Lake researchers and water authorities need to know how much methane bubbles up from the bed of lakes and reservoirs. Today they collect the gas by hand from a boat and miss what rises between visits. They need a floating methane ebullition monitoring buoy that stays anchored over soft mud, gathers the bubbles, measures their volume and methane content, and reports over the 4G network.

It is left alone for a month at a time in ice-free fresh water, in sun, rain and waves. Two people launch it from a small boat. Their field workshop has hand tools only, and they must be able to reach the instruments while the buoy stays moored. Leaked methane must not build up around the electrics. The crew brings the buoy in before stronger wind than it can ride out, but if they are late its fixings and mooring must still hold.

The maker is a small instrument firm with a general machine shop, welding, printing and assembly benches, and regular suppliers of castings, mouldings, sheet work, coatings and circuit boards.

| Need | Target or limit |
|---|---|
| Volume | 50 a year |
| Size without ground tackle | 900 x 900 x 700 mm at most |
| Mass without ground tackle | 15 kg at most |
| Area of bed sampled | 0.11 m² at least |
| Gas space | 229 mL gross |
| Volume reading | steps of 1 mL or finer |
| Time to clear a full gas space | 15 s at most |
| Methane range | 0 to 50% by volume |
| Supply | 24 V, 8 W, 27 h without recharging |
| Sealing of the electronics | IP67 |
| Wind, upright | 20 m/s |
| Wind, fixings and mooring hold | 30 m/s |
| Snatch on the mooring | 150 N |
| Hand hauling on the upper body | 100 N |

## Design

**What the lake does to it**

Three loads set the structure. A 30 m/s gale has a dynamic pressure of about 550 Pa, so any flat area on top is expensive. The mooring snatches with 150 N. Someone will haul the buoy in by whatever sticks out, with 100 N.

A fourth load comes from the task. A gas collector set on the water traps air, which pushes it up until that air is pumped out.

**Something to float on**

At 13.5 kg the buoy needs 13.5 L of displacement and a reserve. Two 125 x 3 mm PVC pipes, 850 mm long, would give 21 L. They weigh 2.7 kg, though, and need four tight end caps and a frame.

A bought lifebuoy, 720 mm outside and 440 mm inside, also gives 21 L (11,400 mm² of section on a mean radius of 293 mm). It weighs 1.5 kg, has no joints to leak, and its hole is where the collector belongs. I lash it under a round deck with five 25 mm straps.

**Catching the bubbles**

The sampled area needs a mouth of at least 374 mm. I take 400 mm, which gives 0.126 m². The mouth ring is 436 mm across, so the lifebuoy still passes over it with 2 mm a side, or 1.7 at its bands; bought rings have to be measured first.

The funnel is spun from 0.5 mm stainless steel, which puts weight low down. Its 34° slope makes it 117 mm high; 45° would take 173 mm. Whether every bubble slides up 34° is for the tank to show. A slotted steel guard in the throat keeps weed and snails out.

At launch, funnel and chamber hold 6.9 L of air, which lifts with 68 N. Three acetal stays, 12 mm across flats and 269.5 mm long, take at most 23 N each, since the chamber also passes some of the push to the deck. They would buckle at about 470 N (π²EI/L² with E = 2,800 MPa).

**Reading one millilitre on a moving lake**

A pressure sensor could compare the chamber with the lake. One millilitre in a 54 mm bore is 0.44 mm of water, or 4 Pa, while 5 mm of heave is 49 Pa. The waves would drown the reading.

I measure inside the closed chamber instead. A magnet float rides an 8 mm level probe over 100 mm. The net area is 2,240 mm², so the probe's 0.1 mm steps are 0.22 mL. The float displaces 28 mL and weighs 14 g, which leaves 0.14 N to move it either way. It has 0.75 mm of play a side on the stem.

The chamber is grey PVC tube, opaque so that no algae grow in it. Stock tube varies, so its ends are bored to 55 mm for O-rings.

**Moving the gas**

Clearing 229 mL in 15 s needs 0.92 L/min. A bought diaphragm pump of 1.3 L/min does it in 10.6 s. At 3,000 rpm it moves 0.43 mL a turn. Against 0.15 bar the torque peaks near 3.3 mN m (pressure times half the stroke volume), and its motor is rated at 6 mN m.

Two bought solenoid valves steer the flow. Gas at 0.15 bar pushes on a 2 mm seat with 0.05 N, and each coil pulls 2 N. One valve seals the chamber. The other feeds the infrared methane cell with either sample or air from under the hood.

That purge air enters through a vent in the crown, so each cycle also airs the hood. Should the float stick, an optical switch shuts the chamber before water reaches the pump.

**Power without a sail**

The battery is 24 V and 12 Ah: 288 Wh. At 8 W, 27 h take 216 Wh, or three quarters of it; a 9 Ah pack would have to give all that it holds. I want about 47 W of solar panels. One flat panel at the roof's output per area would cover 0.31 m² and lift with about 200 N in the gale, on a buoy that weighs 132 N.

So 30 W lies on the roof (550 x 355 mm, 130 N of lift, still about the buoy's own weight), and five panels of 3.4 W lean at 60° round a cone. Wherever the sun stands, some of them face it.

**One cone as cover and panel stand**

An open frame with sealed boxes would leave the gas hoses and the leads of pump, valves and sensors in the spray. A conical hood covers these and carries the panels; the leads of panels and antenna still run outside. It is vacuum-formed in ASA, and its slope releases it from the tool.

Two square aluminium tubes carry the roof. Each end takes 32.5 N on a 231 mm arm. At the weakest section, where a 13 mm access hole cuts the top wall, that gives 22 MPa.

Each small panel sits on a laser-cut carrier over a printed saddle. Four clips and an M4 bolt hold it, and it can be changed from outside. At 1,000 a year the clips justify an injection mould. No other piece made for the buoy reaches such numbers, so the other pieces are cut, turned, spun, formed or printed.

**A deck that stays tight under the hood**

The deck is 8 mm polypropylene, routed in one set-up. Aluminium of 3 mm would weigh slightly more and couldn't hold the 4.5 mm deep seal groove. Posts and stays stand on solid steel studs, each with an O-ring under its collar. A hollow sponge cord seals the hood; it needs only about 90 N all round to squeeze it by 36%.

The mooring pulls on an M6 eye, 14 mm above the deck. Tilting about its 17 mm washer, it loads the insert's flange with about 250 N, or 5.5 MPa on the plastic.

**Leads, assembly and service**

Charger, control board and 4G terminal sit in a bought polycarbonate box above the gas train. Thirteen leads plug into its walls, and coding keeps each plug out of a socket of another voltage.

Hot inserts go into the deck first, before any rubber. Then come seals and studs, the chamber and funnel from below, the chassis with pump, valves and battery, and the box on its posts. The lifebuoy goes up over the funnel and is lashed. The hood is fitted with its panels, plugged in, lowered onto two pins and screwed down. The roof panel follows, and last the bridle and the anchors.

Straps and eyes are fast to the deck, not to the hood, whose rim is notched round them. With five screws out and the bridle's snap hook open, the hood lifts off a buoy that stays moored. Slack in its leads lets it be laid aside before they are unplugged; its exhaust hose is unplugged first.

**Check against the brief**

- Size: met, just under 800 mm across the strap tails and 590 mm high.
- Mass: 13.5 kg by estimate; to be weighed.
- Sampled area: met, 0.126 m².
- Gas space: met, 229 mL gross; the stem leaves 224 mL.
- Volume steps: met on the probe's rating, 0.22 mL; accuracy in waves is to be tested.
- Clearing time: 10.6 s at the pump's rated flow; to be tested with filter and hoses.
- Methane range: met, 0 to 50%. Richer gas reads as full scale, a real limit over very active mud.
- Supply: met by the sum, 216 of 288 Wh. A quarter of the charge is left for ageing, cold and the cut-off at 21 V; how far an old pack reaches in the cold is to be tested.
- A month alone: to be tested. A constant 8 W would take 192 Wh a day, or 6.4 h of full output from the roof alone, which rainy weeks won't give. So two switches on the board cut terminal and methane cell off between uses. Hourly purges then take 9.5 Wh a day (2.8 h at 3.4 W), controller and level probe 12 Wh (24 h at 0.5 W), and the terminal 2.4 Wh for an hour of reports. With a fifth lost in the converters that makes 30 Wh, or 1 h of full output from the roof. It gives as much in ten hours at a tenth of its output, under thick cloud, and three quarters of the pack bridge a week without any sun (216 / 30).
- IP67: box, sockets and vent are rated for it; the assembled box is to be tested. Pump, battery, methane cell and the level probe's electronics stand outside the box and rely on the hood, which has to pass the same test.
- Methane near the electrics: the purge addresses it; to be tested. Battery and gas train share the hood's air, and the box breathes it through its vent. A leak between chamber and shut-off valve can keep the chamber from filling, and then no cycle airs the hood. So the controller also purges by the clock, an hour after the last purge at the latest. In 7 minutes the pump draws 9 L of the hood's 17 L, which leaves 59% of any gas in it. A steady leak of 70 mL an hour then peaks at 1% (0.07 / 17 / 0.41), and methane burns from about 5%. That is all the gas of a bed that gives 13 L a day on each square metre (0.07 x 24 / 0.126). Over a livelier bed the purges must come sooner, so the lake's fastest bubbling has to be known before launch. As the pack runs low, the controller must give up measuring and reporting first, so that these purges go on. At what charge is still open, and so is how the hood is aired once the pack is flat; until both are settled the need is missed.
- Upright at 20 m/s: to be tested; I estimate a limit of 22 m/s. With a high roof and no keel, the buoy capsizes beyond that and stays over. If the test shows less than 20, the mouth ring needs ballast.
- Fixings at 30 m/s: with the lift a quarter of the roof's width off its middle, one rail takes 230 N (65 + 130 x 89 / 70) and sees 78 MPa, against a yield of about 170, so the rails hold. The formed crown is still to be tested with that load.
- Mooring: to be tested. In soft mud I estimate 65 N for the block and 95 N for the hook, 160 N together. That is ample for the gale's steady pull of about 60 N, but a thin margin over the 150 N snatch, 7% on a guess. Unless a pull in such mud shows clearly more, the hook needs broader palms.
- Hand load: to be tested. At a panel's top edge it levers on the carrier's upper stud with about 220 N (100 N x 214 / 97 mm). If one clip takes 100 N at the panel's side, a carrier of 3 mm sheet would see about 156 MPa, with little margin to its yield. It is cut from 4 mm sheet, which gives 88 MPa (156 x 9/16). The test must also pull at a top corner: if the M4 bolt bore nothing there, one clip could take the whole 220 N, and 193 MPa (88 x 2.2) is about the sheet's yield. Unless the bolt's share is shown, the carrier must be 5 mm thick (124 MPa).
- Service while moored: met as drawn, with five screws and a snap hook to undo. Two people have yet to try this, and the launch, from a small boat.
- 4G reports: reception on the lake is to be tested.
- Volume: 50 a year suits every process chosen.

**Gas under the hood, and a battery that runs flat**

The purges protect the crew only while the pack lasts. The charge at which the controller gives up measuring and reporting has still to be worked out: set too low, it leaves few purges for dark weeks; set too high, it cuts into the 27 h. The model that follows doesn't have this limit yet, and it holds up any launch. If a pack runs flat all the same, the crew lifts the hood and lets the gas blow away before it touches plugs or switch. But a leak of 70 mL an hour reaches 5% in 12 h (0.05 x 17 / 0.07), and the sun can restart charger and pump before anyone comes. Before release, the hood needs a vent that airs it without power, or all electrics under it must be rated for explosive gas.

design.py (build123d, millimetres) builds the pieces and their assembly, and ends with product, the parts list, where each made piece names the folder of its shop programs. Its other words: bodies: what moves as one, the first standing still; joins: how the copies of a body hold; joints: a tree, each at 0 in the pose drawn; holds_by: the pair that keeps a setting, or hand, or load; stops: copies that meet at the end of a range; cables: drawn only; order: each copy with the way it comes from, and how far; show: about six seconds of the product at work; beside: lies by the product; yearly: how many are made in a year; spec: the ratings, loads, sizes and flows of such a product; drives: what moves each axis. Part 1 of 4:

FILE: design.py
"""Floating methane ebullition buoy.

Bubbles slide up a funnel into a 229 mL chamber and push its water down. A float on a level transmitter
reads their volume; a diaphragm pump then draws the gas through an infrared cell until the float is up again.
It then purges the cell with the hood's own air, which airs the hood and shows any leak as a raised zero.
Instruments and battery stand on a deck, which is lashed to a lifebuoy and moored. A conical hood carries six solar panels
and lifts off it. Bearings are degrees from +x; "aboard" is measured from the deck's top, "up" along the hood's slope.
"""

import math
from functools import cache

from build123d import *


# Fasteners, all stainless; a machine screw, eye bolt or shackle pin without a lock nut has a locking patch on its thread
PITCH = {3: 0.5, 4: 0.7, 5: 0.8, 6: 1, 8: 1.25, 12: 1.5}
CLEAR = {3: 3.4, 4: 4.5, 5: 5.5, 6: 6.6}
BUTTON_HEAD = {3: (5.7, 1.65, 2), 4: (7.6, 2.2, 2.5), 5: (9.5, 2.75, 3), 6: (10.5, 3.3, 4)}  # across, high, key
LOCK_NUT = {3: (5.5, 2.4, 4), 4: (7, 3.2, 5), 5: (8, 4.7, 6.2)}  # flats, hexagon, whole height
WASHER = {3: (3.2, 7, 0.5), 4: (4.3, 9, 0.8), 8: (8.4, 16, 1.6)}  # bore, outside, thickness
CAP_WASHER, DECK_WASHER, THIN_NUT, BOLT_HEAD = (4.3, 12, 1), (5.3, 15, 1), (8, 13, 4), (7, 2.8)  # ISO 7093 M4 and M5; ISO 4035 M8; the head of ISO 4017 M4
SLEEVE, SLEEVE_FLANGE_T = {3: (3.2, 6, 2.5, 10), 6: (6.6, 9, 3, 14)}, 1  # they take a screw's pull off the plastic: bore, outside, length, flange
PILOT_D, PILOT_DEEP = 2.3, 9.5  # for 2.9 mm tapping screws
STANDOFF_FLATS, STANDOFF_THREAD = 5.5, 10
EAR_HOLE_OUT, UNIT_EAR_W, UNIT_EAR_T = 5.5, 8, 2  # screw ears of the sensors and the fuse holder

# Rubber washers, on the wet side of all that passes through hood and deck, are squeezed by a quarter; where the cone falls away, by 14% at least
RUBBER_T, RUBBER_GAP, RUBBER_OD = 2, 1.5, {8: 12, 12: 16, 16: 20, 32: 38}  # outside, by thread
STUD_SEAL, STUD_SEAL_ROOM = (3.5, 9), 11.5  # its bore closes on the stud's thread
SMALL_CORD, SMALL_CORD_GAP = 1.5, 1.15  # O-rings under flanges

# Five bays round the hood: a panel and an eye in each, a strap between each two
BAYS = 5
PANEL_BEARINGS = [-54 + k * 360 / BAYS for k in range(BAYS)]
STRAP_BEARINGS = [-90 + k * 360 / BAYS for k in range(BAYS)]

# Hood
RIM_Z, RIM_R, HOOD_T = 290, 270, 3
CONE_R, SLOPE, CONE_H = 226, 60, 263
CREASE_R, CROWN_R = 8, 10
SLOT_R, SLOT_L, SLOT_W = 245, 30, 4
EYE_R = 259  # the turning eye clears the small panel by 3
# Straps and eyes are fast to the deck alone, and the hood's rim is notched round them: with its own five screws out
# and the snap hook open, the hood lifts off a buoy that stays lashed and moored
NOTCH_CORNER, SCALLOP_OUT, SCALLOP_R = 4, 8, 19
HOOD_SCREW_R, HOOD_SCREW_BEARINGS = 256, [bearing - 7 for bearing in PANEL_BEARINGS]
PILOT_PIN_BEARINGS, PILOT_PIN_D, PILOT_PIN_L = (45, 135), 5, 16  # the hood goes on one way only

# Deck
DECK_R, DECK_T = 268, 8
DECK_TOP = RIM_Z - HOOD_T
DECK_Z = DECK_TOP - DECK_T
# The hood's hollow seal is squeezed by 36% with 0.06 N/mm, 90 N in all, of which the hood's weight gives 50; 30% stay midway between the screws when rim and deck have crept
SEAL_R, SEAL_D, SEAL_WALL = 235.5, 7, 1.2
SEAL_GROOVE_W, SEAL_GROOVE_DEEP = 9, 4.5
WATER_PROBE_AT = (-155, -10)
INSERT_D, INSERT_FLANGE_D, INSERT_FLANGE_T = 8, 11, 0.8
# Posts and stays stand on solid studs, put in cold. A lock nut, or the stay, draws each stud's collar down onto the deck, where it squeezes
# an O-ring 8 x 2 by 25% in a recess that it fills to 76%; the shank ends just short of the deck's underside, so that the plastic can't be crushed
DECK_STUD_FLATS, DECK_STUD_D, DECK_STUD_L, DECK_STUD_PLAY, DECK_STUD_CHAMFER = 17, 8, DECK_T - 0.2, 0.2, 0.6
DECK_STUD_THREAD, DECK_STUD_RELIEF_D, DECK_STUD_RELIEF_W = 5, 3.8, 1.5
POST_STUD, STAY_STUD = (17, 6, 14), (21, 4, 0)  # below the collar, the collar, above it
DECK_CORD, DECK_RECESS_D, DECK_RECESS_DEEP = 2, 13.5, 1.5

# Lifebuoy: its section runs round a small inner and a large outer circle
# With no keel and its roof high, the buoy stays upright in wind to 22 m/s, and is taken in before more; the gale of 30 m/s sizes fixings and anchors
RING_OD, RING_ID, RING_T, RING_INNER_T = 720, 440, 105, 80
BAND_BEARINGS, BAND_ANGLE, BAND_T = [-69 + 90 * k for k in range(4)], 11, 0.3
SEAM_ANGLE, SEAM_W = 35, 1.4
RING_IN_R, RING_OUT_R = (RING_ID + RING_INNER_T) / 2, (RING_OD - RING_T) / 2
RING_TAPER = math.asin((RING_T - RING_INNER_T) / 2 / (RING_OUT_R - RING_IN_R))
RING_Z = DECK_Z - (RING_INNER_T / 2 + BAND_T + (DECK_R - RING_IN_R) * math.sin(RING_TAPER)) / math.cos(RING_TAPER)

# Straps and buckles
STRAP_W, STRAP_T = 25, 1.2
TAIL_END = (396, 60)
BUCKLE_ANGLE, BUCKLE_W, BUCKLE_H = 52, 31, 8
SOCKET_L, PLUG_L, BAR_D = 31, 18, 3.6
BAR_X = (-28.5, 13)

# Eyes, shackles and DIN 5685 C chain
EYE_OD, EYE_WIRE, EYE_H, EYE_SHANK, EYE_WASHER = 18, 4.5, 11, 11, (6.4, 17, HOOD_T)
SHACKLE_WIRE, SHACKLE_BOW, SHACKLE_REACH, SHACKLE_GAP = 4, 9, 16, 7
PIN_R = EYE_R + EYE_OD / 2 - EYE_WIRE - SHACKLE_WIRE / 2
CHAIN_D, CHAIN_PITCH, CHAIN_W, CHAIN_WASHER = 3, 26, 12, (5.3, 15, 2)
HOOK_L, HOOK_W, HOOK_WIRE = 40, 20, 4
HOOK_AT = (-18, -238, 297)

# Roof panel
ROOF_L, ROOF_W, ROOF_H, ROOF_ABOVE = 550, 355, 17, 300
ROOF_LIP, ROOF_DRAIN_D, MITRE_W = 8, 3, 0.4
ROOF_FLANGE, ROOF_WALL, GLASS_T, GLASS_ROOM = 16, 1.5, 4, 1.5
ROOF_CELL, ROOF_CELLS, CELL_GAP, WAFER_CORNER, WAFER_T, RIBBON_T = (26, 165), (18, 2), 2, 11, 0.3, 0.15
ROOF_Z = RIM_Z + ROOF_ABOVE - ROOF_H
JUNCTION_AT, JUNCTION = (100, 100), (60, 50, 10)
RAIL, RAIL_WALL, RAIL_L, RAIL_Y, RAIL_ACCESS_D = 20, 1.5, 548, 35, 13
RAIL_CHAMFER = 0.3  # inside and outside its ends, where hands take hold of the roof
RAIL_BOLT_X, ROOF_BOLT_X = 35, ROOF_L / 2 - 9
DOUBLER_D, DOUBLER_T = 124, 2

# Small panels, their clips and carriers
PANEL_L, PANEL_W, PANEL_T, PANEL_CORNER, PANEL_EDGE = 268, 145, 16, 10, 2.5
PANEL_UP, PANEL_OUT = 141, 13.5  # its middle along the slope, its back above the cone
LAMINATE, PANEL_CELL, PANEL_CELLS, PANEL_CELL_GAP = (122, 248, 2), (53, 33.5), (2, 6), (2, 3)
OUTLET_Y, OUTLET = 82, (30, 24, 7)
PANEL_LAMP_AT, PANEL_LAMP_D, PANEL_PLUG_Y, PANEL_PLUG_D = (66, 116), 3, 45, 6
CLIP_Y, CLIP_W, CLIP_REACH, CLIP_ROUND, CLIP_WALL, CLIP_PLAY, CLIP_DRAFT = (-80, 17), 32, 21, 12, 2.4, 0.2, 0.5
CLIP_FOOT, CLIP_STUD_IN, CARRIER_T, CARRIER_BAR_W, CARRIER_TIP_W = 2.6, 14, 4, 34, 10
CLIP_SIDE_DRAFT = 3  # behind the parting, where the mould shuts on itself beside the jaw
CLIP_SEAT_D, SPINE_W, LOCK_Y, LOCK_EYE_D = SLEEVE[3][1] + 0.2, 12, 45, 16
SADDLE_W, SADDLE_RIB, SADDLE_WEB, SADDLE_BOSS_D = 70, 10, 2, 17
CHEEK_L, CHEEK_HOLE_AT, CHEEK_HOLE_D = 58, (28, 7), 4  # from the lower rib, and below the carrier

# Antenna and what passes through the hood: (bearing, up)
ANTENNA_BEARING, ANTENNA_UP, ANTENNA_OUT, ANTENNA_L, ANTENNA_D = -90, 22, 15, 195, 13
ANTENNA_CLIP_UP, ANTENNA_CLIP_W, ANTENNA_CLIP_WALL = (56, 128), 7, 1.4
COAX_AT, PANEL_LEAD_AT = (-96, 54), (-104, 91)
SWITCH_AT, ROOF_LEAD_AT, EXHAUST_AT, AIR_PROBE_AT = (47, 45), (61, 45), (126, 45), (126, 105)
HOOD_GLANDS = [ROOF_LEAD_AT, AIR_PROBE_AT]
GLAND = {8: (12, 11, 3), 12: (15, 21, 5.9)}  # by thread: flats, height, bore
GLAND_THREAD_L, LONG_THREAD_L, GLAND_NUT_T = 11, 15, 4
SWITCH_D, SWITCH_DEEP = 16, 22
BULKHEAD_L, PUSH_IN = 18, 12  # to each side of its shoulder
# A purge draws 9 L of the hood's 17 through a vent in the crown, under the roof, at 1 mbar
HOOD_VENT, BOX_VENT, VENTS = 32, 12, {12: (17, 8), 32: (40, 16)}  # by thread: flats, height
PROBE_D, AIR_PROBE_L, WATER_PROBE_L = 6, 60, 120

MOUTH_D, FUNNEL_OD, FUNNEL_T, FUNNEL_SLOPE, FUNNEL_FLAT_R, FUNNEL_BEND = 400, 434, 0.5, 34, 27, 2.4
FUNNEL_CHAMFER = 0.2  # on the upper edge of its rim; the lower one lies on the mouth ring
MOUTH_RING_D, MOUTH_RING_T, MOUTH_LIP_W, MOUTH_LIP_H = 436, 4, 2, 4
FUNNEL_Z = MOUTH_RING_T + MOUTH_LIP_H
FUNNEL_H = (MOUTH_D / 2 - FUNNEL_FLAT_R) * math.tan(math.radians(FUNNEL_SLOPE))
FUNNEL_HOLES_R, STAY_BEARINGS = 209, (-90, 30, 150)
BORE, HEADSPACE, SUMP, TUBE_OD, CEILING_Z = 54, 100, 12, 60, 254  # the sump takes the float's draught; the tube is opaque, so that no algae grow in it
SPIGOT_D, SPIGOT_L, LEAD_IN = 54.8, 8, 0.6
TUBE_SEAT_D, TUBE_SEAT_L, TUBE_LEAD_L, TUBE_LEAD_ANGLE = 55, 8.5, 2, 20  # bored, since stock tube strays by 0.5
ORING_BORE, ORING_CORD, ORING_GROOVE_D, ORING_GROOVE_W = 51, 2, 52, 2.8  # stretched by 2%, squeezed by 25%
THROAT_D, NECK_D, NECK_SCREW_R = 46, 90, 34
# A guard in the throat keeps out weed and snails; a bubble too wide for its slots is higher than the 3 mm of head that drive it through
GUARD_D, GUARD_T, GUARD_PLAY, GUARD_SLOT, GUARD_BAR, GUARD_SLOTS = 52, 1, 0.4, 5, 1.5, 7
NECK_Z = FUNNEL_Z + FUNNEL_H + FUNNEL_T
NECK_H = CEILING_Z - HEADSPACE - SUMP - NECK_Z
NECK_COLLAR = NECK_H - SPIGOT_L
CAP_D, CAP_BOSS_D, CAP_H, CAP_SCREW_R, CAP_PORT_X = 84, 50, 35, 35, 16
CAP_THREAD, CAP_DRILLED = 11, 12.5  # blind, so that the gasket seals the screws too
RECESS_D, RECESS_DEEP = 46, 22
CAP_GASKET_T, CAP_GASKET_GAP, CAP_STOP_D = 1.5, 1.25, 58
CAP_FLANGE_TOP = DECK_Z - CAP_GASKET_GAP - CEILING_Z
# The float's place on its stem is the gas volume, 2.24 mL a mm, read to 0.1 mm; the shut chamber's level follows neither draught nor wind.
# It displaces 28 mL and weighs 14 g, so 0.14 N move it either way, and at its upper stop the water stands level with the cap's spigot
FLOAT_D, FLOAT_H, FLOAT_BORE, FLOAT_EDGE = 38, 28, 9.5, 6
STEM_D, STEM_THREAD_L, COLLAR_D, COLLAR_T, FLOAT_STOP_D, FLOAT_STOP_L = 8, 30, 16, 3, 14, 8
STEM_HOLE_D, STEM_SEAL_ROOM, STEM_FLATS, STEM_FLATS_L = 8.2, 12, 6, 5
LEVEL_Z = CEILING_Z + RECESS_DEEP
# Should the float stick, an optical switch shuts the valve within 1 mL, while 10 mL of gas still lie under the port
WET_THREAD, WET_THREAD_L, WET_FLATS, WET_H, WET_TIP_D, WET_REACH = 8, 12, 11, 6, 6, 7
STAY_FLATS, POST_FLATS, ROD_THREAD, ROD_DRILLED = 12, 10, 14, 17
STAY_L = DECK_Z - DECK_WASHER[2] - FUNNEL_Z - FUNNEL_T

# Chassis and what stands on it, aboard
CHASSIS_Z, CHASSIS_T, CHASSIS_BEND = POST_STUD[1], 2, 2
CHASSIS_TOP = CHASSIS_Z + CHASSIS_T
CHASSIS_W, CHASSIS_TAPER, CHASSIS_HOLE_D = 236, 28, 64
WALL_Y, WALL_H, FENCE_H = -130, 68, 20
WINDOWS = [((0, 83), (110, 44)), ((76, -72), (52, 50)), ((-64, -4), (48, 70))]  # middle, size
WALL_WINDOW_AT, WALL_WINDOW, WINDOW_CORNER = (42, 30), (68, 34), 4
POST_X, POST_Y, POST_L = 102, 35, 80
PORT_H = 64
VALVE_X, VALVE_BODY, COIL_D, COIL_TOP = 60, 20, 19, 34
PLUNGER_D, PLUNGER_L, SEAT_D, SEAT_Z, VALVE_LIFT, VALVE_OUTLET_X = 7, 16, 2, 4, 0.8, 4
WALL_SCREWS = [(-6.5, -4.5), (6.5, -4.5)]
VALVE_Y = WALL_Y + VALVE_BODY / 2
BLOCK_T = 16  # the height of valve bodies and trap head
TRAP_W, TRAP_WAY_X, DIP_L, BOWL_D, BOWL_L, BOWL_WALL, BOWL_OUT = 26, 4, 8, 22, 26, 1.5, 4
TRAP_X = VALVE_X + (TRAP_W - VALVE_BODY) / 2
DRAIN_AT, DRAIN_END = (TRAP_X, VALVE_Y + BOWL_OUT), -33
PUMP_X, ROW_Y, FILTER_X = -78, -72, 62
CELL, CELL_PORT_X = (64, 24, 18), 22
GAUGE_AT, GAUGE, GAUGE_LEAD_X, GAUGE_LEAD_H = (64, 0), (34, 22, 14), 9, 5
FUSE_AT, FUSE = (104, 70), (14, 36, 14)
BATTERY_Y, BATTERY = 82.5, (135, 77, 70)
HOLD_W, HOLD_T, HOLD_FOOT, HOLD_TONGUE, HOLD_PLAY = 30, 1.5, 20, 16, 0.5
PAD_X, PAD_L, PAD_T, PAD_GAP = 52, 25, 4, 2.7
HOLD_SCREW_X, FENCE_Y = BATTERY[0] / 2 + 13, BATTERY_Y + BATTERY[1] / 2 + HOLD_PLAY
HOSE_OD, HOSE_ID, HOSE_BEND, BARB_HEX, BARB_L, BARB_SHANK, BARB_THREAD, GASWAY_D = 6, 4, 15, 3, 10, 8, 9.2, 2.5
HOSE_CLIP_BORE, HOSE_CLIP_WIRE, HOSE_CLIP_IN = 5.8, 1, 3.5

# Diaphragm pump, about its shaft
CASE_W, CASE_D, CASE_BELOW, CASE_ABOVE, HEAD_T, PUMP_PORT_DEEP = 32, 30, 16, 17, 18, 12
MOTOR_D, MOTOR_L, SHAFT_D, MAGNET_D, MAGNET_L, AIR_GAP = 27, 26, 3, 14, 16, 0.4
PUMP_SCREWS, PUMP_THREAD = [(x * 12.5, y * 11.5) for x in (-1, 1) for y in (-1, 1)], 6.5
MOUNT_D, MOUNT_H, MOUNT_STUD, PUMP_PLATE, PUMP_PLATE_HOLES = 8, 8, 5, (54, 34, UNIT_EAR_T), [(-22, -10), (22, -10)]
PUMP_H = CHASSIS_TOP + PUMP_PLATE[2] + MOUNT_H + CASE_BELOW

# Stock box for the electronics, 180 x 130 x 75, about the middle of its underside
BOX_L, BOX_W, BOX_H, BOX_T, BOX_CORNER, PILLAR_D = 180, 130, 62, 2.5, 8, 18
EAR_W, EAR_T, BOSS_D, BOSS_TOP, BOSS_DEEP, BOSSES = 16, 5, 7, 8, 5.8, [(x * 68, y * 38) for x in (-1, 1) for y in (-1, 1)]
BOX_Z = CHASSIS_TOP + POST_L
LID_H, LID_SEAT, LID_GASKET_T, LID_GAP, LID_STOP_D, LID_THREAD = 12, 8, 1.5, 1, 7, 9
LID_SCREWS = [(x * 82, y * 57) for x in (-1, 1) for y in (-1, 1)]
LID_TOP = BOX_Z + BOX_H + LID_GAP + LID_H
# The slack of the hood's leads and hose lies in two clamps on the lid; what stays free lets the hood rise 300, and is too short to reach the seal
CLAMP_X, CLAMP_ROOM, CLAMP_WALL, LANE_HOSE_X, LANE_X, LANE_Y, LANE_PITCH = 66, (34, 16, 6.4), 1.5, 79, 72, 50, 5
LANE_Z = LID_TOP + CLAMP_WALL + CLAMP_ROOM[2] / 2
# Charger and terminal lie on a plate, which spreads the charger's 3.8 W at 13 K over the box's air; the board stands above them
BOX_PLATE, BOX_PLATE_CORNER, BOARD_POST_L = (168, 94, 1.5), 10, 25
MODULE_X, MODULE, MODULE_EAR, TERMINAL_X, TERMINAL_PITCH, TERMINAL_H, JACK_AT = 43, (80, 55, 22), 32, 31, 5, 8, (19, 18)
PLATE_TOP = BOSS_TOP + BOX_PLATE[2]
BOARD = (110, 90, 1.6)
BOARD_HOLES = [(x * 51, y * 41) for x in (-1, 1) for y in (-1, 1)]
SOCKETS = {"water": (-38, -24), "pump": (-22, -24), "cell": (-4, -24), "shut-off": (13, -24), "level": (28, -24), "selector": (42, -24),
           "gauge": (44, -6), "modem": (44, 10), "supply": (36, 30), "air": (14, 30)}
# Every lead plugs into the box's wall; no plug fits a socket of another voltage, and the pump's fits only its own fused one: x, and which wall
WALL_SOCKETS = {"water": (-60, -1), "pump": (-40, -1), "cell": (-20, -1), "shut-off": (0, -1), "level": (20, -1), "selector": (40, -1), "gauge": (60, -1),
                "roof": (-60, 1), "panels": (-36, 1), "battery": (-12, 1), "air": (12, 1), "switch": (38, 1), "coax": (62, 1)}
CODINGS = {"Pump": (8, "M8, 6 poles", ("pump",)), "Coil": (8, "M8, 3 poles", ("shut-off", "selector")),  # thread, kind, leads
           "Sensor": (8, "M8, 5 poles, B-coded", ("cell", "gauge")),
           "Probe": (8, "M8, 4 poles", ("water", "level", "air")), "Roof": (12, "M12, A-coded, 4 A", ("roof",)), "Panel": (12, "M12, B-coded, 4 A", ("panels",)),
           "Battery": (12, "M12, T-coded, 12 A", ("battery",)), "Switch": (12, "M12, L-coded, 12 A", ("switch",)), "Coax": (6, "SMA", ("coax",))}
HOOD_LEADS = ("roof", "panels", "switch", "air", "coax")  # their plugs point up
SOCKET_H, SOCKET_IN, SOCKET_OUT, PLUG_SEAT, PLUG_ELBOW, PLUG_TAIL = 51, 9, 10, 5, 20, 24

# Ground tackle: in mud of 2 kPa the block holds 65 N and the hook 95 N, against 60 N in a gale of 30 m/s and a snatch of 150 N
BLOCK_AT, BLOCK_D, BLOCK_H = (-277, -79), 130, 92
GRAPNEL_AT, GRAPNEL_L, GRAPNEL_BAR, FLUKE_R, PALM = (-175, 240), 140, 10, 26, (60, 50, 4)

UP, DOWN = (Align.CENTER, Align.CENTER, Align.MIN), (Align.CENTER, Align.CENTER, Align.MAX)
FLIP, ABOARD = Rot(180, 0, 0), Pos(0, 0, DECK_TOP)


def polar(r, bearing, z=0):
    return Vector(r * math.cos(math.radians(bearing)), r * math.sin(math.radians(bearing)), z)


def facing(at, way):
    """A place whose z points that way."""
    return Plane(origin=at, z_dir=way).location


def on_cone(bearing, up, out=0):
    """A place on the hood's skin, aboard: y runs up the slope, z points out."""
    return Rot(0, 0, bearing + 90) * Pos(0, -CONE_R, HOOD_T) * Rot(SLOPE, 0, 0) * Pos(0, up, out)


def under_cone(bearing, up, across):
    """The seat of a flat nut or washer of that size on the hood's hollow inside, z pointing in."""
    curve = (CONE_R - up * math.cos(math.radians(SLOPE))) / math.sin(math.radians(SLOPE)) - HOOD_T
    return on_cone(bearing, up, -HOOD_T - across**2 / 8 / curve) * FLIP


def on_neck(bearing, out=0):
    """A screw's place on the neck's conical seat, z pointing down into the funnel."""
    drop = (NECK_SCREW_R - NECK_SEAT_R) * math.tan(math.radians(FUNNEL_SLOPE))
    return Rot(0, 0, bearing) * Pos(NECK_SCREW_R, 0, -drop) * Rot(0, 180 + FUNNEL_SLOPE, 0) * Pos(0, 0, out)


def wrapped(*turns):
    """The line of a band drawn round circles (r, z, radius) in the XZ plane; a negative radius turns clockwise."""
    runs = []
    for (x0, y0, r0), (x1, y1, r1) in zip(turns, turns[1:]):
        way = math.atan2(y1 - y0, x1 - x0) - math.asin((r1 - r0) / math.hypot(x1 - x0, y1 - y0))
        left = Vector(-math.sin(way), 0, math.cos(way))
        runs.append(Edge.make_line(Vector(x0, 0, y0) - left * r0, Vector(x1, 0, y1) - left * r1))
    edges = runs[:1]
    for run, after in zip(runs, runs[1:]):
        edges += [Edge.make_tangent_arc(run @ 1, run % 1, after @ 0), after]
    return Wire(edges)


def tapped_hole(d, deep, drilled):
    Cylinder(d / 2, deep, align=DOWN, mode=Mode.SUBTRACT)
    Cylinder((d - PITCH[d]) / 2, drilled, align=DOWN, mode=Mode.SUBTRACT)


@cache
def hexagon(flats, height):
    with BuildPart() as prism:
        with BuildSketch():
            RegularPolygon(flats / 2, 6, major_radius=False)
        extrude(amount=height)
    return prism.part


@cache
def hose_tail():
    with BuildPart() as tail:
        with BuildSketch(Plane.XZ):
            r, tip = HOSE_ID / 2, BARB_HEX + BARB_L
            Polygon((GASWAY_D / 2, 0), (3.5, 0), (3.5, BARB_HEX), (r, BARB_HEX), (r, tip - 4), (r + 0.3, tip - 4), (r - 0.2, tip), (GASWAY_D / 2, tip), align=None)
        revolve(axis=Axis.Z)
    return tail.part


# ---------------------------------------------------------------- hull

NECK_SEAT_R = FUNNEL_FLAT_R + FUNNEL_T * math.tan(math.radians(FUNNEL_SLOPE / 2))
RAIL_BOLTS = [(x * RAIL_BOLT_X, y * RAIL_Y) for x in (-1, 1) for y in (-1, 1)]
POSTS = [(x * POST_X, y * POST_Y) for x in (-1, 1) for y in (-1, 1)]
CAP_BEARINGS = NECK_BEARINGS = (45, 135, 225, 315)
STUDS = [(bearing, PANEL_UP + y) for bearing in PANEL_BEARINGS for y in CLIP_Y]
CONE_HOLES = [*[(at, CLEAR[4]) for at in STUDS], *[(at, 12.2) for at in (*HOOD_GLANDS, EXHAUST_AT)], *[((ANTENNA_BEARING, up), CLEAR[3]) for up in ANTENNA_CLIP_UP],
              (SWITCH_AT, SWITCH_D + 0.2), (COAX_AT, 8.2), (PANEL_LEAD_AT, 8.2)]
CROWN_HOLES = [*[(at, CLEAR[5]) for at in RAIL_BOLTS], ((0, 0), HOOD_VENT + 0.5)]
PILOT_PINS = [polar(EYE_R, bearing) for bearing in PILOT_PIN_BEARINGS]
HOOD_SCREWS = [polar(HOOD_SCREW_R, bearing) for bearing in HOOD_SCREW_BEARINGS]


def hood_body(below, rim_r, foot):
    """All that lies under the hood's skin, or that far below it, down to the height foot."""
    shift = below * math.tan(math.radians(SLOPE / 2))
    top_r, top, rim = CONE_R - CONE_H / math.tan(math.radians(SLOPE)), HOOD_T + CONE_H - below, HOOD_T - below
    with BuildPart() as body:
        with BuildSketch(Plane.XZ) as section:
            Polygon((0, foot), (rim_r, foot), (rim_r, rim), (CONE_R - shift, rim), (top_r - shift, top), (0, top), align=None)
            fillet(section.vertices().sort_by_distance((CONE_R, rim))[0], CREASE_R + below)
            fillet(section.vertices().sort_by_distance((top_r, top))[0], CROWN_R - below)
        revolve(axis=Axis.Z)
    return body.part


def rim_plan():
    """A notch lies under each strap, and a scallop round each eye and its shackle."""
    with BuildSketch() as plan:
        Circle(RIM_R)
        with PolarLocations(SLOT_R - SLOT_W / 2, BAYS, STRAP_BEARINGS[0]):
            RectangleRounded(2 * SLOT_L, SLOT_L, NOTCH_CORNER, align=(Align.MIN, Align.CENTER), mode=Mode.SUBTRACT)
        with PolarLocations(EYE_R + SCALLOP_OUT, BAYS, PANEL_BEARINGS[0]):
            Circle(SCALLOP_R, mode=Mode.SUBTRACT)
    return plan.sketch


def make_hood():
    plan = rim_plan()
    with BuildPart() as hood:
        add(hood_body(0, RIM_R + 1, -1))
        add(hood_body(HOOD_T, RIM_R + 2, -2), mode=Mode.SUBTRACT)
        extrude(plan, amount=2 * CONE_H, both=True, mode=Mode.INTERSECT)
        with BuildSketch():
            with Locations(*HOOD_SCREWS):
                Circle(SLEEVE[6][1] / 2)
            with Locations(*PILOT_PINS):
                Circle(CLEAR[PILOT_PIN_D] / 2)
            for at, d in CROWN_HOLES:
                with Locations(at):
                    Circle(d / 2)
        extrude(amount=CONE_H + HOOD_T, mode=Mode.SUBTRACT)
        for at, d in CONE_HOLES:
            with Locations(on_cone(*at)):
                Cylinder(d / 2, 4 * HOOD_T, mode=Mode.SUBTRACT)
    return hood.part


DECK_GLANDS = (WATER_PROBE_AT, DRAIN_AT)
DECK_STUDS = [*[Vector(at) for at in POSTS], *[polar(FUNNEL_HOLES_R, b) for b in STAY_BEARINGS]]
DECK_HOLES = [*[(polar(CAP_SCREW_R, b), CLEAR[4]) for b in CAP_BEARINGS], *[(at, DECK_STUD_D + DECK_STUD_PLAY) for at in DECK_STUDS],
              *[(polar(EYE_R, b), INSERT_D) for b in PANEL_BEARINGS], *[(at, INSERT_D) for at in HOOD_SCREWS],
              *[(Vector(at), 12.2) for at in DECK_GLANDS], *[(at, PILOT_PIN_D) for at in PILOT_PINS]]
DECK_BORE = CAP_BOSS_D + 0.5


def make_deck():
    with BuildPart() as deck:
        with BuildSketch():
            Circle(DECK_R)
            Circle(DECK_BORE / 2, mode=Mode.SUBTRACT)
            with PolarLocations(SLOT_R, BAYS, STRAP_BEARINGS[0]):
                SlotOverall(SLOT_L, SLOT_W, rotation=90, mode=Mode.SUBTRACT)
            for at, d in DECK_HOLES:
                with Locations(at):
                    Circle(d / 2, mode=Mode.SUBTRACT)
        extrude(amount=-DECK_T)
        with BuildSketch():
            Circle(SEAL_R + SEAL_GROOVE_W / 2)
            Circle(SEAL_R - SEAL_GROOVE_W / 2, mode=Mode.SUBTRACT)
        extrude(amount=-SEAL_GROOVE_DEEP, mode=Mode.SUBTRACT)
        with Locations(*DECK_STUDS):
            Hole(DECK_RECESS_D / 2, DECK_RECESS_DEEP)
    return deck.part


def make_ring(bore, outside, thickness):
    with BuildPart() as ring:
        Cylinder(outside / 2, thickness, align=UP)
        Hole(bore / 2)
    return ring.part


def make_hood_seal():
    """At its free size, and drawn into both faces."""
    with BuildPart() as seal:
        Torus(SEAL_R, SEAL_D / 2)
        Torus(SEAL_R, SEAL_D / 2 - SEAL_WALL, mode=Mode.SUBTRACT)
    return seal.part


def make_rubber_washer(bore, outside):
    """About the face that it lies on, and drawn into both faces."""
    with BuildPart() as washer:
        with Locations((0, 0, RUBBER_GAP / 2)):
            Cylinder(outside / 2, RUBBER_T)
        Hole(bore / 2)
    return washer.part


def stud_end(length, shank):
    """One end of a deck stud, as (radius, distance from the collar): from the tip along the thread, and along the shank if it has one."""
    thread_r, shank_r, edge = DECK_STUD_THREAD / 2, DECK_STUD_D / 2, DECK_STUD_CHAMFER
    screw = [(thread_r - edge, length), (thread_r, length - edge), (thread_r, shank)]
    return screw + [(shank_r - edge / 2, shank), (shank_r, shank - edge / 2), (shank_r, 0)] * bool(shank)


def deck_stud(below, collar, above):
    """About the seat of its hexagon collar."""
    relief = make_ring(DECK_STUD_RELIEF_D, DECK_STUD_D, DECK_STUD_RELIEF_W)
    with BuildPart() as stud:
        add(hexagon(DECK_STUD_FLATS, collar))
        with BuildSketch(Plane.XZ):
            Polygon((0, -below), *[(r, -z) for r, z in stud_end(below, DECK_STUD_L)], (0, 0), align=None)
            if above:
                Polygon((0, collar), *[(r, collar + z) for r, z in reversed(stud_end(above, 0))], (0, collar + above), align=None)
        revolve(axis=Axis.Z)
        with Locations(Pos(0, 0, -DECK_STUD_L) * FLIP, Pos(0, 0, collar)):
            add(relief, mode=Mode.SUBTRACT)
    return stud.part


def make_post_stud():
    return deck_stud(*POST_STUD)


def make_stay_stud():
    return deck_stud(*STAY_STUD)


def make_pilot_pin():
    with BuildPart() as pin:
        Cylinder(PILOT_PIN_D / 2, PILOT_PIN_L, align=UP)  # its three grooves are left off
        chamfer(pin.edges().filter_by(GeomType.CIRCLE), 0.8)
    return pin.part


def ring_section(more):
    inner, outer = RING_INNER_T / 2 + more, RING_T / 2 + more
    way = Vector(-math.sin(RING_TAPER), math.cos(RING_TAPER))
    a, b = Vector(RING_IN_R, 0) + way * inner, Vector(RING_OUT_R, 0) + way * outer
    with BuildSketch(Plane.XZ) as section:
        with BuildLine():
            Line(a, b)
            ThreePointArc(b, (RING_OUT_R + outer, 0), (b.X, -b.Y))
            Line((b.X, -b.Y), (a.X, -a.Y))
            ThreePointArc((a.X, -a.Y), (RING_IN_R - inner, 0), a)
        make_face()
    return section.sketch


def make_lifebuoy():
    seam = polar(RING_T / 2, SEAM_ANGLE)
    with BuildPart() as ring:
        revolve(ring_section(0), axis=Axis.Z)
        with Locations((0, 0, -seam.Y), (0, 0, seam.Y)):
            Torus(RING_OUT_R + seam.X, SEAM_W / 2, mode=Mode.SUBTRACT)  # the seams of its cover
    return ring.part


def make_reflective_band():
    with BuildPart() as band:
        revolve(ring_section(BAND_T) - ring_section(0), axis=Axis.Z, revolution_arc=BAND_ANGLE)
    return band.part


BUCKLE = Pos(RING_OUT_R, 0, RING_Z) * Rot(0, 90 - BUCKLE_ANGLE, 0) * Pos((SOCKET_L - PLUG_L) / 2, 0, RING_T / 2 + BAND_T)


def make_strap():
    """Sewn round the socket's bar, through the slot, round the ring, and drawn tight through the plug."""
    def on_buckle(x, z, radius):
        at = (BUCKLE * Pos(x, 0, z)).position
        return at.X, at.Z, radius

    lift, bar = BAND_T + STRAP_T / 2, -(BAR_D + STRAP_T) / 2
    inner, outer = (RING_IN_R, RING_Z, RING_INNER_T / 2 + lift), (RING_OUT_R, RING_Z, RING_T / 2 + lift)
    turns = [(RIM_R + 30, RIM_Z + STRAP_T, 0), on_buckle(BAR_X[0], BUCKLE_H / 2, bar), (SLOT_R + SLOT_W / 2 + 0.4, DECK_TOP - 0.4, STRAP_T),
             (SLOT_R - SLOT_W / 2 - 0.4, DECK_Z + 0.4, -STRAP_T), inner, outer, on_buckle(BAR_X[1], BUCKLE_H / 2, bar),
             (RING_OUT_R + 12, RING_Z - 6, -54), (TAIL_END[0] + 75, TAIL_END[1] + 65, 95), (*TAIL_END, 0)]
    faces = [wrapped(*[(r, z, radius + side * STRAP_T / 2) for r, z, radius in turns]) for side in (-1, 1)]
    ends = [Edge.make_line(faces[0] @ end, faces[1] @ end) for end in (0, 1)]
    with BuildPart() as strap:
        extrude(Face(Wire([*faces[0].edges(), *faces[1].edges(), *ends])), amount=STRAP_W / 2, both=True)
    return strap.part


def make_buckle_socket():
    with BuildPart() as socket:
        with BuildSketch():
            with Locations((-SOCKET_L / 2, 0)):
                RectangleRounded(SOCKET_L, BUCKLE_W, 2)
            with Locations((-SOCKET_L, 0)):
                Rectangle(16, STRAP_W + 1, mode=Mode.SUBTRACT)
            with Locations((-13, -BUCKLE_W * 0.62), (-13, BUCKLE_W * 0.62)):
                Ellipse(7, 8, mode=Mode.SUBTRACT)  # finger bays
        extrude(amount=BUCKLE_H)
        with Locations((-10, 0, BUCKLE_H / 2)):
            Box(21, STRAP_W + 1, BUCKLE_H - 2.8, mode=Mode.SUBTRACT)
        with Locations(facing((BAR_X[0], 0, BUCKLE_H / 2), (0, 1, 0))):
            Cylinder(BAR_D / 2, STRAP_W + 2)
    return socket.part


def make_buckle_plug():
    with BuildPart() as plug:
        with BuildSketch():
            with Locations((PLUG_L / 2, 0)):
                RectangleRounded(PLUG_L, BUCKLE_W, 2)
            with Locations((PLUG_L, 0)):
                Rectangle(21, STRAP_W + 1, mode=Mode.SUBTRACT)
        extrude(amount=BUCKLE_H)
        with BuildSketch(Plane.XY.offset(1.6)):
            Polygon((1, 10), (1, 12.6), (-8.5, 12.6), (-8.5, 15), (-13, 14.5), (-19, 10.5), (-19, 9), align=None)
            mirror(about=Plane.XZ)
            with Locations((-8, 0)):
                Rectangle(18, 5)
        extrude(amount=BUCKLE_H - 3.2)
        with Locations(facing((BAR_X[1], 0, BUCKLE_H / 2), (0, 1, 0))):
            Cylinder(BAR_D / 2, STRAP_W + 2)
    return plug.part


# ---------------------------------------------------------------- eyes, chains and ground tackle

def make_insert():
    """About the seat of its flange, which bears under the deck."""
    with BuildPart() as insert:
        Cylinder(INSERT_D / 2, DECK_T, align=UP)  # its knurl, 8.6 across, is left off
        Cylinder(INSERT_FLANGE_D / 2, INSERT_FLANGE_T, align=DOWN)
        Hole(3)
    return insert.part


def make_eye_bolt():
    with BuildPart() as bolt:
        Cylinder(3, EYE_SHANK, align=DOWN)
        Cone(7, 4.5, 3.5, align=UP)
        with Locations(Location((0, 0, EYE_H), (90, 0, 0))):
            Torus((EYE_OD - EYE_WIRE) / 2, EYE_WIRE / 2)
    return bolt.part


def make_shackle():
    """A bow shackle lying flat, about its pin."""
    jaw = SHACKLE_GAP / 2 + SHACKLE_WIRE / 2
    with BuildPart() as shackle:
        with BuildLine() as line:
            leg = Line((0, -jaw), (5, -jaw))
            flare = JernArc(leg @ 1, leg % 1, 4, -35)
            bow = Vector(SHACKLE_REACH + SHACKLE_BOW, 0)
            Spline(flare @ 1, (SHACKLE_REACH, -SHACKLE_BOW), tangents=[flare % 1, (1, 0)])
            ThreePointArc((SHACKLE_REACH, -SHACKLE_BOW), bow, (SHACKLE_REACH, SHACKLE_BOW))
            mirror(line.edges().sort_by(Axis.X)[:3], about=Plane.XZ)
        with BuildSketch(Plane.YZ):
            with Locations((-jaw, 0)):
                Circle(SHACKLE_WIRE / 2)
        sweep()
        with Locations(facing((0, -jaw, 0), (0, 1, 0)), facing((0, jaw, 0), (0, 1, 0))):
            Cylinder(4.5, SHACKLE_WIRE + 0.4)
        with Locations(facing((0, -jaw, 0), (0, 1, 0))):
            Cylinder(SHACKLE_WIRE / 2 + 0.1, 2 * jaw, mode=Mode.SUBTRACT)
        with Locations(facing((0, jaw, 0), (0, 1, 0))):
            Cylinder(SHACKLE_WIRE / 2, 2 * jaw, mode=Mode.SUBTRACT)
    return shackle.part


SHACKLE_W = SHACKLE_GAP + 2 * SHACKLE_WIRE + 0.4


def make_shackle_pin():
    with BuildPart() as pin:
        Cylinder(SHACKLE_WIRE / 2, SHACKLE_W, align=DOWN)
        Cylinder(3.5, 1.5, align=UP)
        with Locations(Location((0, 0, 4), (90, 0, 0))):
            Cylinder(3.5, 2)  # the flat that fingers turn it by
    return pin.part


@cache
def chain_link():
    r = (CHAIN_W - CHAIN_D) / 2
    with BuildSketch() as outline:
        SlotOverall(CHAIN_PITCH + CHAIN_D, 2 * r)
    with BuildPart() as link:
        with BuildSketch(Plane.YZ):
            with Locations((r, 0)):
                Circle(CHAIN_D / 2)
        sweep(path=outline.sketch.wire())
    return link.part.solid()


def laid_chain(line, links, last=None):
    """Links along a line, the first upright and each turned square to the one before."""
    joints = [line @ (k / links) for k in range(links + 1)] + ([last] if last else [])
    side, laid = Vector(0, 0, 1).cross(joints[1] - joints[0]), []
    for k, (a, b) in enumerate(zip(joints, joints[1:])):
        way = (b - a).normalized()
        side = (side - way * side.dot(way)).normalized()
        middle = b - way * CHAIN_PITCH / 2 if k == len(joints) - 2 else a + way * CHAIN_PITCH / 2
        laid.append(Plane(origin=middle, x_dir=way, z_dir=way.cross(side) if k % 2 else side).location * chain_link())
    return Part(laid)


def on_bow(bearing, angle):
    """Where a link bears inside a shackle's bow, and the way that it pulls."""
    way = polar(1, bearing + angle)
    return polar(PIN_R + SHACKLE_REACH, bearing, RIM_Z + EYE_H) + way * (SHACKLE_BOW - SHACKLE_WIRE / 2 - 0.05), way


CHAIN_FOOT_Z = FUNNEL_Z + FUNNEL_T + CHAIN_D / 2
MOORING_END = polar(366, -119, 179)


def make_funnel_chain():
    """Over the ring."""
    start, last = on_bow(0, 0)[0], Vector(FUNNEL_HOLES_R - 2.9, 0, CHAIN_FOOT_Z)
    line = wrapped((start.X, start.Z, 0), (RING_OUT_R, RING_Z, -(RING_T + CHAIN_W) / 2 - 2), (last.X + CHAIN_PITCH, last.Z, 0))
    return laid_chain(line, 15, last)


def make_mooring_chain():
    start, way = on_bow(PANEL_BEARINGS[-1], 42)
    with BuildLine() as line:
        Spline(start, polar(311, -121, 296), polar(348, -120, 282), polar(369, -119, 238), MOORING_END, tangents=[way, (0, 0, -1)])
    return laid_chain(line.wire(), 7)


def make_bridle_left():
    start, way = on_bow(PANEL_BEARINGS[-1], 88)
    with BuildLine() as line:
        Spline(start, (-122, -259, 298), (-92, -273, 297), (-55, -258, 297), HOOK_AT, tangents=[way, (1, 0.25, 0)])
    return laid_chain(line.wire(), 7)


def make_bridle_right():
    start, way = on_bow(PANEL_BEARINGS[0], -88)
    with BuildLine() as line:
        Spline(start, (112, -254, 297), (70, -259, 297), Vector(HOOK_AT) + (HOOK_L - 2 * HOOK_WIRE - 0.1, 0, 0), tangents=[way, (-1, 0.2, 0)])
    return laid_chain(line.wire(), 7)


def make_snap_hook():
    """DIN 5299 C, lying flat, drawn shut"""
    small, big = 5.5, (HOOK_W - HOOK_WIRE) / 2
    a, b = Vector(small - HOOK_WIRE / 2 - 0.25, 0), Vector(HOOK_L - 1.5 * HOOK_WIRE - big - 0.05, 0)
    way = polar(1, 90 + math.degrees(math.asin((big - small) / (b - a).length)))
    p, q = a + way * small, b + way * big
    with BuildLine() as outline:
        Line(p, q)
        ThreePointArc(q, b + (big, 0), (q.X, -q.Y))
        Line((q.X, -q.Y), (p.X, -p.Y))
        ThreePointArc((p.X, -p.Y), a - (small, 0), p)
    line = outline.wire()
    with BuildPart() as hook:
        with BuildSketch(Plane(origin=line @ 0, z_dir=line % 0)):
            Circle(HOOK_WIRE / 2)
        sweep(path=line)
    return hook.part


def make_anchor_block():
    with BuildPart() as block:
        Cone(BLOCK_D / 2, BLOCK_D / 2 - 6, BLOCK_H, align=UP)
        fillet(block.edges().sort_by(Axis.Z)[-1], 5)
        with Locations(Location((0, 0, BLOCK_H + 5), (90, 0, 0))):
            Torus(12, 3.5)
    return block.part


def make_grapnel():
    with BuildPart() as grapnel:
        Cylinder(2.2 * GRAPNEL_BAR, 5 * GRAPNEL_BAR, align=UP)
        Cylinder(GRAPNEL_BAR * 0.8, GRAPNEL_L, align=UP)
        with Locations(Location((0, 0, GRAPNEL_L + 9), (90, 0, 0))):
            Torus(11, 3)
        line = wrapped((GRAPNEL_BAR, GRAPNEL_BAR, 0), (FLUKE_R + 6, FLUKE_R + GRAPNEL_BAR, FLUKE_R), (2 * FLUKE_R + 14, 3 * FLUKE_R, 0))
        for k in range(4):
            fluke = Rot(0, 0, 90 * k) * line
            with BuildSketch(Plane(origin=fluke @ 0, z_dir=fluke % 0)):
                Circle(GRAPNEL_BAR / 2)
            sweep(path=fluke)
            with BuildSketch(Plane(origin=fluke @ 0.9, x_dir=fluke % 1, z_dir=(fluke % 1).cross(polar(1, 90 * k + 90)))):
                Ellipse(PALM[0] / 2, PALM[1] / 2)
            extrude(amount=PALM[2] / 2, both=True)
    return grapnel.part


# ---------------------------------------------------------------- solar panels and antenna

ROOF_BOLTS = [(x * ROOF_BOLT_X, y * RAIL_Y) for x in (-1, 1) for y in (-1, 1)]
GLASS_TOP, IN_FRAME = ROOF_H - 1.2, (ROOF_L - 2 * ROOF_WALL, ROOF_W - 2 * ROOF_WALL)


def make_roof_frame():
    with BuildPart() as frame:
        Box(ROOF_L, ROOF_W, ROOF_H, align=UP)
        Box(ROOF_L - 2 * ROOF_FLANGE, ROOF_W - 2 * ROOF_FLANGE, ROOF_H, align=UP, mode=Mode.SUBTRACT)
        with Locations((0, 0, ROOF_WALL)):
            Box(ROOF_L - 2 * ROOF_LIP, ROOF_W - 2 * ROOF_LIP, ROOF_H, align=UP, mode=Mode.SUBTRACT)
            Box(*IN_FRAME, GLASS_TOP - GLASS_T - 2 * ROOF_WALL, align=UP, mode=Mode.SUBTRACT)
        with Locations((0, 0, GLASS_TOP)):
            Box(*IN_FRAME, GLASS_T, align=DOWN, mode=Mode.SUBTRACT)
        with Locations(*ROOF_BOLTS):
            Hole(CLEAR[5] / 2, ROOF_WALL)
        with Locations(*[facing((0, side * ROOF_W / 2, ROOF_H / 3), (0, side, 0)) for side in (-1, 1)]):
            Hole(ROOF_DRAIN_D / 2, ROOF_WALL)
        with Locations(*[Location((x * ROOF_L / 2, y * ROOF_W / 2, ROOF_H), (0, 0, 45 * x * y)) for x in (-1, 1) for y in (-1, 1)]):
            Box(4 * ROOF_LIP, MITRE_W, 2 * MITRE_W, mode=Mode.SUBTRACT)  # the seams of its mitres
    return frame.part


def make_roof_glass():
    with BuildPart() as glass:
        with Locations((0, 0, GLASS_TOP)):
            Box(*[size - 2 * GLASS_ROOM for size in IN_FRAME], GLASS_T, align=DOWN)
    return glass.part


def make_roof_cells():
    """Six wafers with cut corners, each split into six strips; they lie on the laminate instead of in it"""
    pitch_x, pitch_y = ROOF_CELL[0] + CELL_GAP, ROOF_CELL[1] + CELL_GAP
    with BuildPart() as cells:
        with BuildSketch(Plane.XY.offset(GLASS_TOP)):
            with GridLocations(pitch_x, pitch_y, *ROOF_CELLS):
                Rectangle(*ROOF_CELL)
            with GridLocations(6 * pitch_x, pitch_y, 4, 3):
                RegularPolygon(WAFER_CORNER + CELL_GAP, 4, mode=Mode.SUBTRACT)
        extrude(amount=WAFER_T)
    return cells.part


def make_roof_ribbons():
    with BuildPart() as ribbons:
        with BuildSketch(Plane.XY.offset(GLASS_TOP + WAFER_T)):
            with GridLocations(0, (ROOF_CELL[1] + CELL_GAP) / 5, 1, 5 * ROOF_CELLS[1]):
                Rectangle(ROOF_CELLS[0] * (ROOF_CELL[0] + CELL_GAP), 1.2)
        extrude(amount=RIBBON_T)
    return ribbons.part


def make_junction_box():
    with BuildPart() as box:
        with Locations((*JUNCTION_AT, GLASS_TOP - GLASS_T)):
            Box(*JUNCTION, align=DOWN)
        fillet(box.edges().filter_by(Axis.Z), 3)
    return box.part


RAIL_HOLES = [(side * x, wall) for side in (-1, 1) for x, wall in ((RAIL_BOLT_X, 1), (ROOF_BOLT_X, -1))]


def make_roof_rail():
    with BuildPart() as rail:
        with BuildSketch(Plane.YZ):
            Rectangle(RAIL, RAIL)
            Rectangle(RAIL - 2 * RAIL_WALL, RAIL - 2 * RAIL_WALL, mode=Mode.SUBTRACT)
        extrude(amount=RAIL_L / 2, both=True)
        chamfer(rail.faces().filter_by(Axis.X).edges(), RAIL_CHAMFER)
        with Locations(*[(x, 0) for x, _ in RAIL_HOLES]):
            Hole(CLEAR[5] / 2)
        with Locations(*[facing((x, 0, wall * RAIL / 2), (0, 0, wall)) for x, wall in RAIL_HOLES]):
            Hole(RAIL_ACCESS_D / 2, RAIL / 2)  # screw heads, nuts and the socket wrench pass this wall
    return rail.part


def make_doubler():
    with BuildPart() as doubler:
        Cylinder(DOUBLER_D / 2, DOUBLER_T, align=UP)
        Hole(CROWN_HOLES[-1][1] / 2)
        with Locations(*RAIL_BOLTS):
            Hole(5 / 2)  # for clinch studs M5, which leave no way through
    return doubler.part


LAMINATE_TOP = PANEL_T - 0.8


def make_panel_case():
    with BuildPart() as case:
        with BuildSketch():
            RectangleRounded(PANEL_W, PANEL_L, PANEL_CORNER)
        extrude(amount=PANEL_T)
        fillet(case.edges().filter_by(Plane.XY), PANEL_EDGE)
        with Locations((0, 0, LAMINATE_TOP - LAMINATE[2])):
            Box(*LAMINATE[:2], PANEL_T, align=UP, mode=Mode.SUBTRACT)
        with Locations((0, OUTLET_Y, 0)):
            Box(*OUTLET, align=DOWN)
        with Locations(Pos(0, LOCK_Y, 0) * FLIP):
            Hole(2, 10)
        with Locations(*[(side * PANEL_LAMP_AT[0], PANEL_LAMP_AT[1], PANEL_T) for side in (-1, 1)]):
            Hole(PANEL_LAMP_D / 2, 0.6)  # the windows of its charge lamps
        with Locations(*[facing((side * PANEL_W / 2, PANEL_PLUG_Y, PANEL_T / 2), (side, 0, 0)) for side in (-1, 1)]):
            Cylinder(PANEL_PLUG_D / 2, 3)  # bungs in its spare outlets
    return case.part


def make_panel_laminate():
    with BuildPart() as laminate:
        with Locations((0, 0, LAMINATE_TOP)):
            Box(*LAMINATE, align=DOWN)
    return laminate.part

def make_panel_cells():
    with BuildPart() as cells:
        with BuildSketch(Plane.XY.offset(LAMINATE_TOP)):
            with GridLocations(PANEL_CELL[0] + PANEL_CELL_GAP[0], PANEL_CELL[1] + PANEL_CELL_GAP[1], *PANEL_CELLS):
                Rectangle(*PANEL_CELL)
        extrude(amount=WAFER_T)
    return cells.part


def make_panel_ribbons():
    with BuildPart() as ribbons:
        with BuildSketch(Plane.XY.offset(LAMINATE_TOP + WAFER_T)):
            with GridLocations(PANEL_CELL[0] + PANEL_CELL_GAP[0], 0, PANEL_CELLS[0], 1):
                Rectangle(0.8, PANEL_CELLS[1] * (PANEL_CELL[1] + PANEL_CELL_GAP[1]))
        extrude(amount=RIBBON_T)
    return ribbons.part


CLIP_X, CLIP_PARTING = PANEL_W / 2 + CLIP_PLAY, CLIP_ROUND - CLIP_REACH
CLIP_STUDS = [(side * (CLIP_X - CLIP_STUD_IN), y) for y in CLIP_Y for side in (-1, 1)]


def make_carrier():
    """Two bars, widest at their studs, on a spine. A bolt through the spine's eye draws the panel's back onto them; a spanner reaches it, and the clips' nuts, from outside."""
    with BuildPart() as carrier:
        with BuildSketch():
            with Locations((0, (CLIP_Y[0] + LOCK_Y) / 2)):
                SlotCenterToCenter(LOCK_Y - CLIP_Y[0], SPINE_W, rotation=90)
            with Locations((0, LOCK_Y)):
                Circle(LOCK_EYE_D / 2)
            half = [(SPINE_W / 2, -CARRIER_BAR_W / 2), (PANEL_W / 2 - 1, -CARRIER_TIP_W / 2), (PANEL_W / 2 - 1, CARRIER_TIP_W / 2), (SPINE_W / 2, CARRIER_BAR_W / 2)]
            with Locations(*[(0, y) for y in CLIP_Y]):
                Polygon(*half, *[(-x, -y) for x, y in half], align=None)
        extrude(amount=CARRIER_T)
        with Locations(*[(0, y) for y in CLIP_Y]):
            Hole(4 / 2)  # for clinch studs M4
        with Locations((0, LOCK_Y)):
            Hole(CLEAR[4] / 2)
        with Locations(*CLIP_STUDS):
            Hole(3 / 2)  # for clinch studs M3
    return carrier.part


def drafted(run, angle=CLIP_DRAFT):
    return run * math.tan(math.radians(angle))


def clip_jaw():
    """The room between the clip's foot and its lip, in the XZ plane."""
    high, far = CARRIER_T + PANEL_T, -CLIP_REACH - 1
    with BuildSketch(Plane.XZ) as jaw:
        Polygon((far, drafted(far)), (0, 0), (0, high), (far, high - drafted(far)), align=None)
        fillet(jaw.vertices().group_by(Axis.X)[-1], 0.8)
    return jaw.sketch


def clip_body():
    """Its outside, which is widest where the mould parts."""
    top, tip, back = CARRIER_T + PANEL_T + CLIP_WALL, drafted(CLIP_ROUND), drafted(CLIP_WALL - CLIP_PARTING)
    with BuildPart() as body:
        with BuildSketch(Plane.XZ) as side:
            Polygon((-CLIP_REACH, tip - CLIP_FOOT), (CLIP_PARTING, -CLIP_FOOT), (CLIP_WALL, back - CLIP_FOOT),
                    (CLIP_WALL, top - back), (CLIP_PARTING, top), (-CLIP_REACH, top - tip), align=None)
            fillet(side.vertices().group_by(Axis.X)[-1], CLIP_WALL + 0.6)
        extrude(amount=CLIP_W, both=True)
        with BuildSketch() as plan:
            edge = [(-CLIP_REACH, CLIP_W / 2 - tip), (CLIP_PARTING, CLIP_W / 2), (CLIP_WALL, CLIP_W / 2 - drafted(CLIP_WALL - CLIP_PARTING, CLIP_SIDE_DRAFT))]
            Polygon(*[(x, -y) for x, y in edge], *reversed(edge), align=None)
            fillet(plan.vertices().group_by(Axis.X)[0], CLIP_ROUND)
        extrude(amount=2 * top, both=True, mode=Mode.INTERSECT)
    return body.part


def clip_moulding():
    """About the corner between its foot and its back. The slot lets it slide on past its stud."""
    body, jaw = clip_body(), clip_jaw()
    with BuildPart() as clip:
        add(body)
        extrude(jaw, amount=CLIP_W, both=True, mode=Mode.SUBTRACT)
        with BuildSketch(Plane.XY.offset(1)):
            with Locations((-CLIP_REACH, 0)):
                SlotCenterToCenter(2 * (CLIP_REACH - CLIP_STUD_IN), CLEAR[3])
        extrude(amount=-CLIP_FOOT - 2, mode=Mode.SUBTRACT)
    return clip.part


def make_panel_clip():
    """A steel sleeve, too wide for the slot, then drops into this seat and locks the clip; the nut pulls on sleeve and carrier alone."""
    moulding = clip_moulding()
    with BuildPart() as clip:
        add(moulding)
        with Locations((-CLIP_STUD_IN, 0, 1)):
            Cylinder(CLIP_SEAT_D / 2, CLIP_FOOT + 2, align=DOWN, mode=Mode.SUBTRACT)
    return clip.part


SADDLE_OUT = PANEL_OUT - CARRIER_T


def make_saddle():
    """A rib under each bar of the carrier, hollow on the cone, a web between them and a cheek at each side; z = 0 is the flat face."""
    with BuildPart() as saddle:
        with BuildSketch():
            with Locations(*[(0, y) for y in CLIP_Y]):
                RectangleRounded(SADDLE_W, SADDLE_RIB, 3)
                Circle(SADDLE_BOSS_D / 2)
            with Locations(*[(side * (SADDLE_W - SADDLE_WEB) / 2, CLIP_Y[0] + CHEEK_L / 2) for side in (-1, 1)]):
                Rectangle(SADDLE_WEB, CHEEK_L)
        extrude(amount=-2 * SADDLE_OUT)
        with Locations(facing((0, CLIP_Y[0] + CHEEK_HOLE_AT[0], -CHEEK_HOLE_AT[1]), (1, 0, 0))):
            Hole(CHEEK_HOLE_D / 2)
        with Locations((0, sum(CLIP_Y) / 2)):
            Box(SPINE_W, CLIP_Y[1] - CLIP_Y[0], SADDLE_WEB, align=DOWN)
        with Locations(*[(0, y) for y in CLIP_Y]):
            Hole(CLEAR[4] / 2)
        with Locations(*[(0, y, RUBBER_GAP - SADDLE_OUT) for y in CLIP_Y]):
            Cylinder(STUD_SEAL_ROOM / 2, SADDLE_OUT, align=DOWN, mode=Mode.SUBTRACT)  # the stud's seal lies here, on the hood's wet side
        add(on_cone(0, PANEL_UP, SADDLE_OUT).inverse() * hood_body(0, RIM_R, -1), mode=Mode.SUBTRACT)
    return saddle.part


def make_antenna():
    r = ANTENNA_D / 2
    with BuildPart() as antenna:
        with BuildSketch(Plane.XZ) as section:
            Polygon((0, 14), (r - 0.5, 14), (r, 15), (r, 27), (r - 0.6, 27.5), (r, 28), (r, 114), (4, 143), (2.8, ANTENNA_L), (0, ANTENNA_L), align=None)
            fillet(section.vertices().sort_by_distance((r, ANTENNA_L))[0], 2)
        revolve(axis=Axis.Z)
    return antenna.part


def make_antenna_plug():
    """SMA plug, screwed to the jack on its lead."""
    with BuildPart() as plug:
        add(hexagon(8, 5))
        with Locations((0, 0, 5)):
            Cylinder(5.8, 9, align=UP)
    return plug.part


def make_antenna_clip():
    with BuildPart() as clip:
        with BuildSketch(Plane.XZ):
            with Locations((0, ANTENNA_OUT)):
                Circle(ANTENNA_D / 2 + ANTENNA_CLIP_WALL)
            Rectangle(9, ANTENNA_OUT, align=(Align.CENTER, Align.MIN))
            with Locations((0, ANTENNA_OUT)):
                Circle(ANTENNA_D / 2 - 0.25, mode=Mode.SUBTRACT)  # grips the rubber sheath
        extrude(amount=ANTENNA_CLIP_W / 2, both=True)
        with Locations(FLIP):
            Hole(PILOT_D / 2, ANTENNA_OUT / 2)  # blind
    return clip.part


# ---------------------------------------------------------------- funnel and chamber

FUNNEL_HOLES = [polar(FUNNEL_HOLES_R, bearing) for bearing in (*STAY_BEARINGS, *PANEL_BEARINGS)]


def funnel_inside():
    """From the throat to the rim, in the XZ plane."""
    with BuildLine(Plane.XZ) as inside:
        FilletPolyline((THROAT_D / 2, FUNNEL_H), (FUNNEL_FLAT_R, FUNNEL_H), (MOUTH_D / 2, 0), (FUNNEL_OD / 2, 0), radius=[FUNNEL_BEND, FUNNEL_BEND + FUNNEL_T])
    return inside.wire()
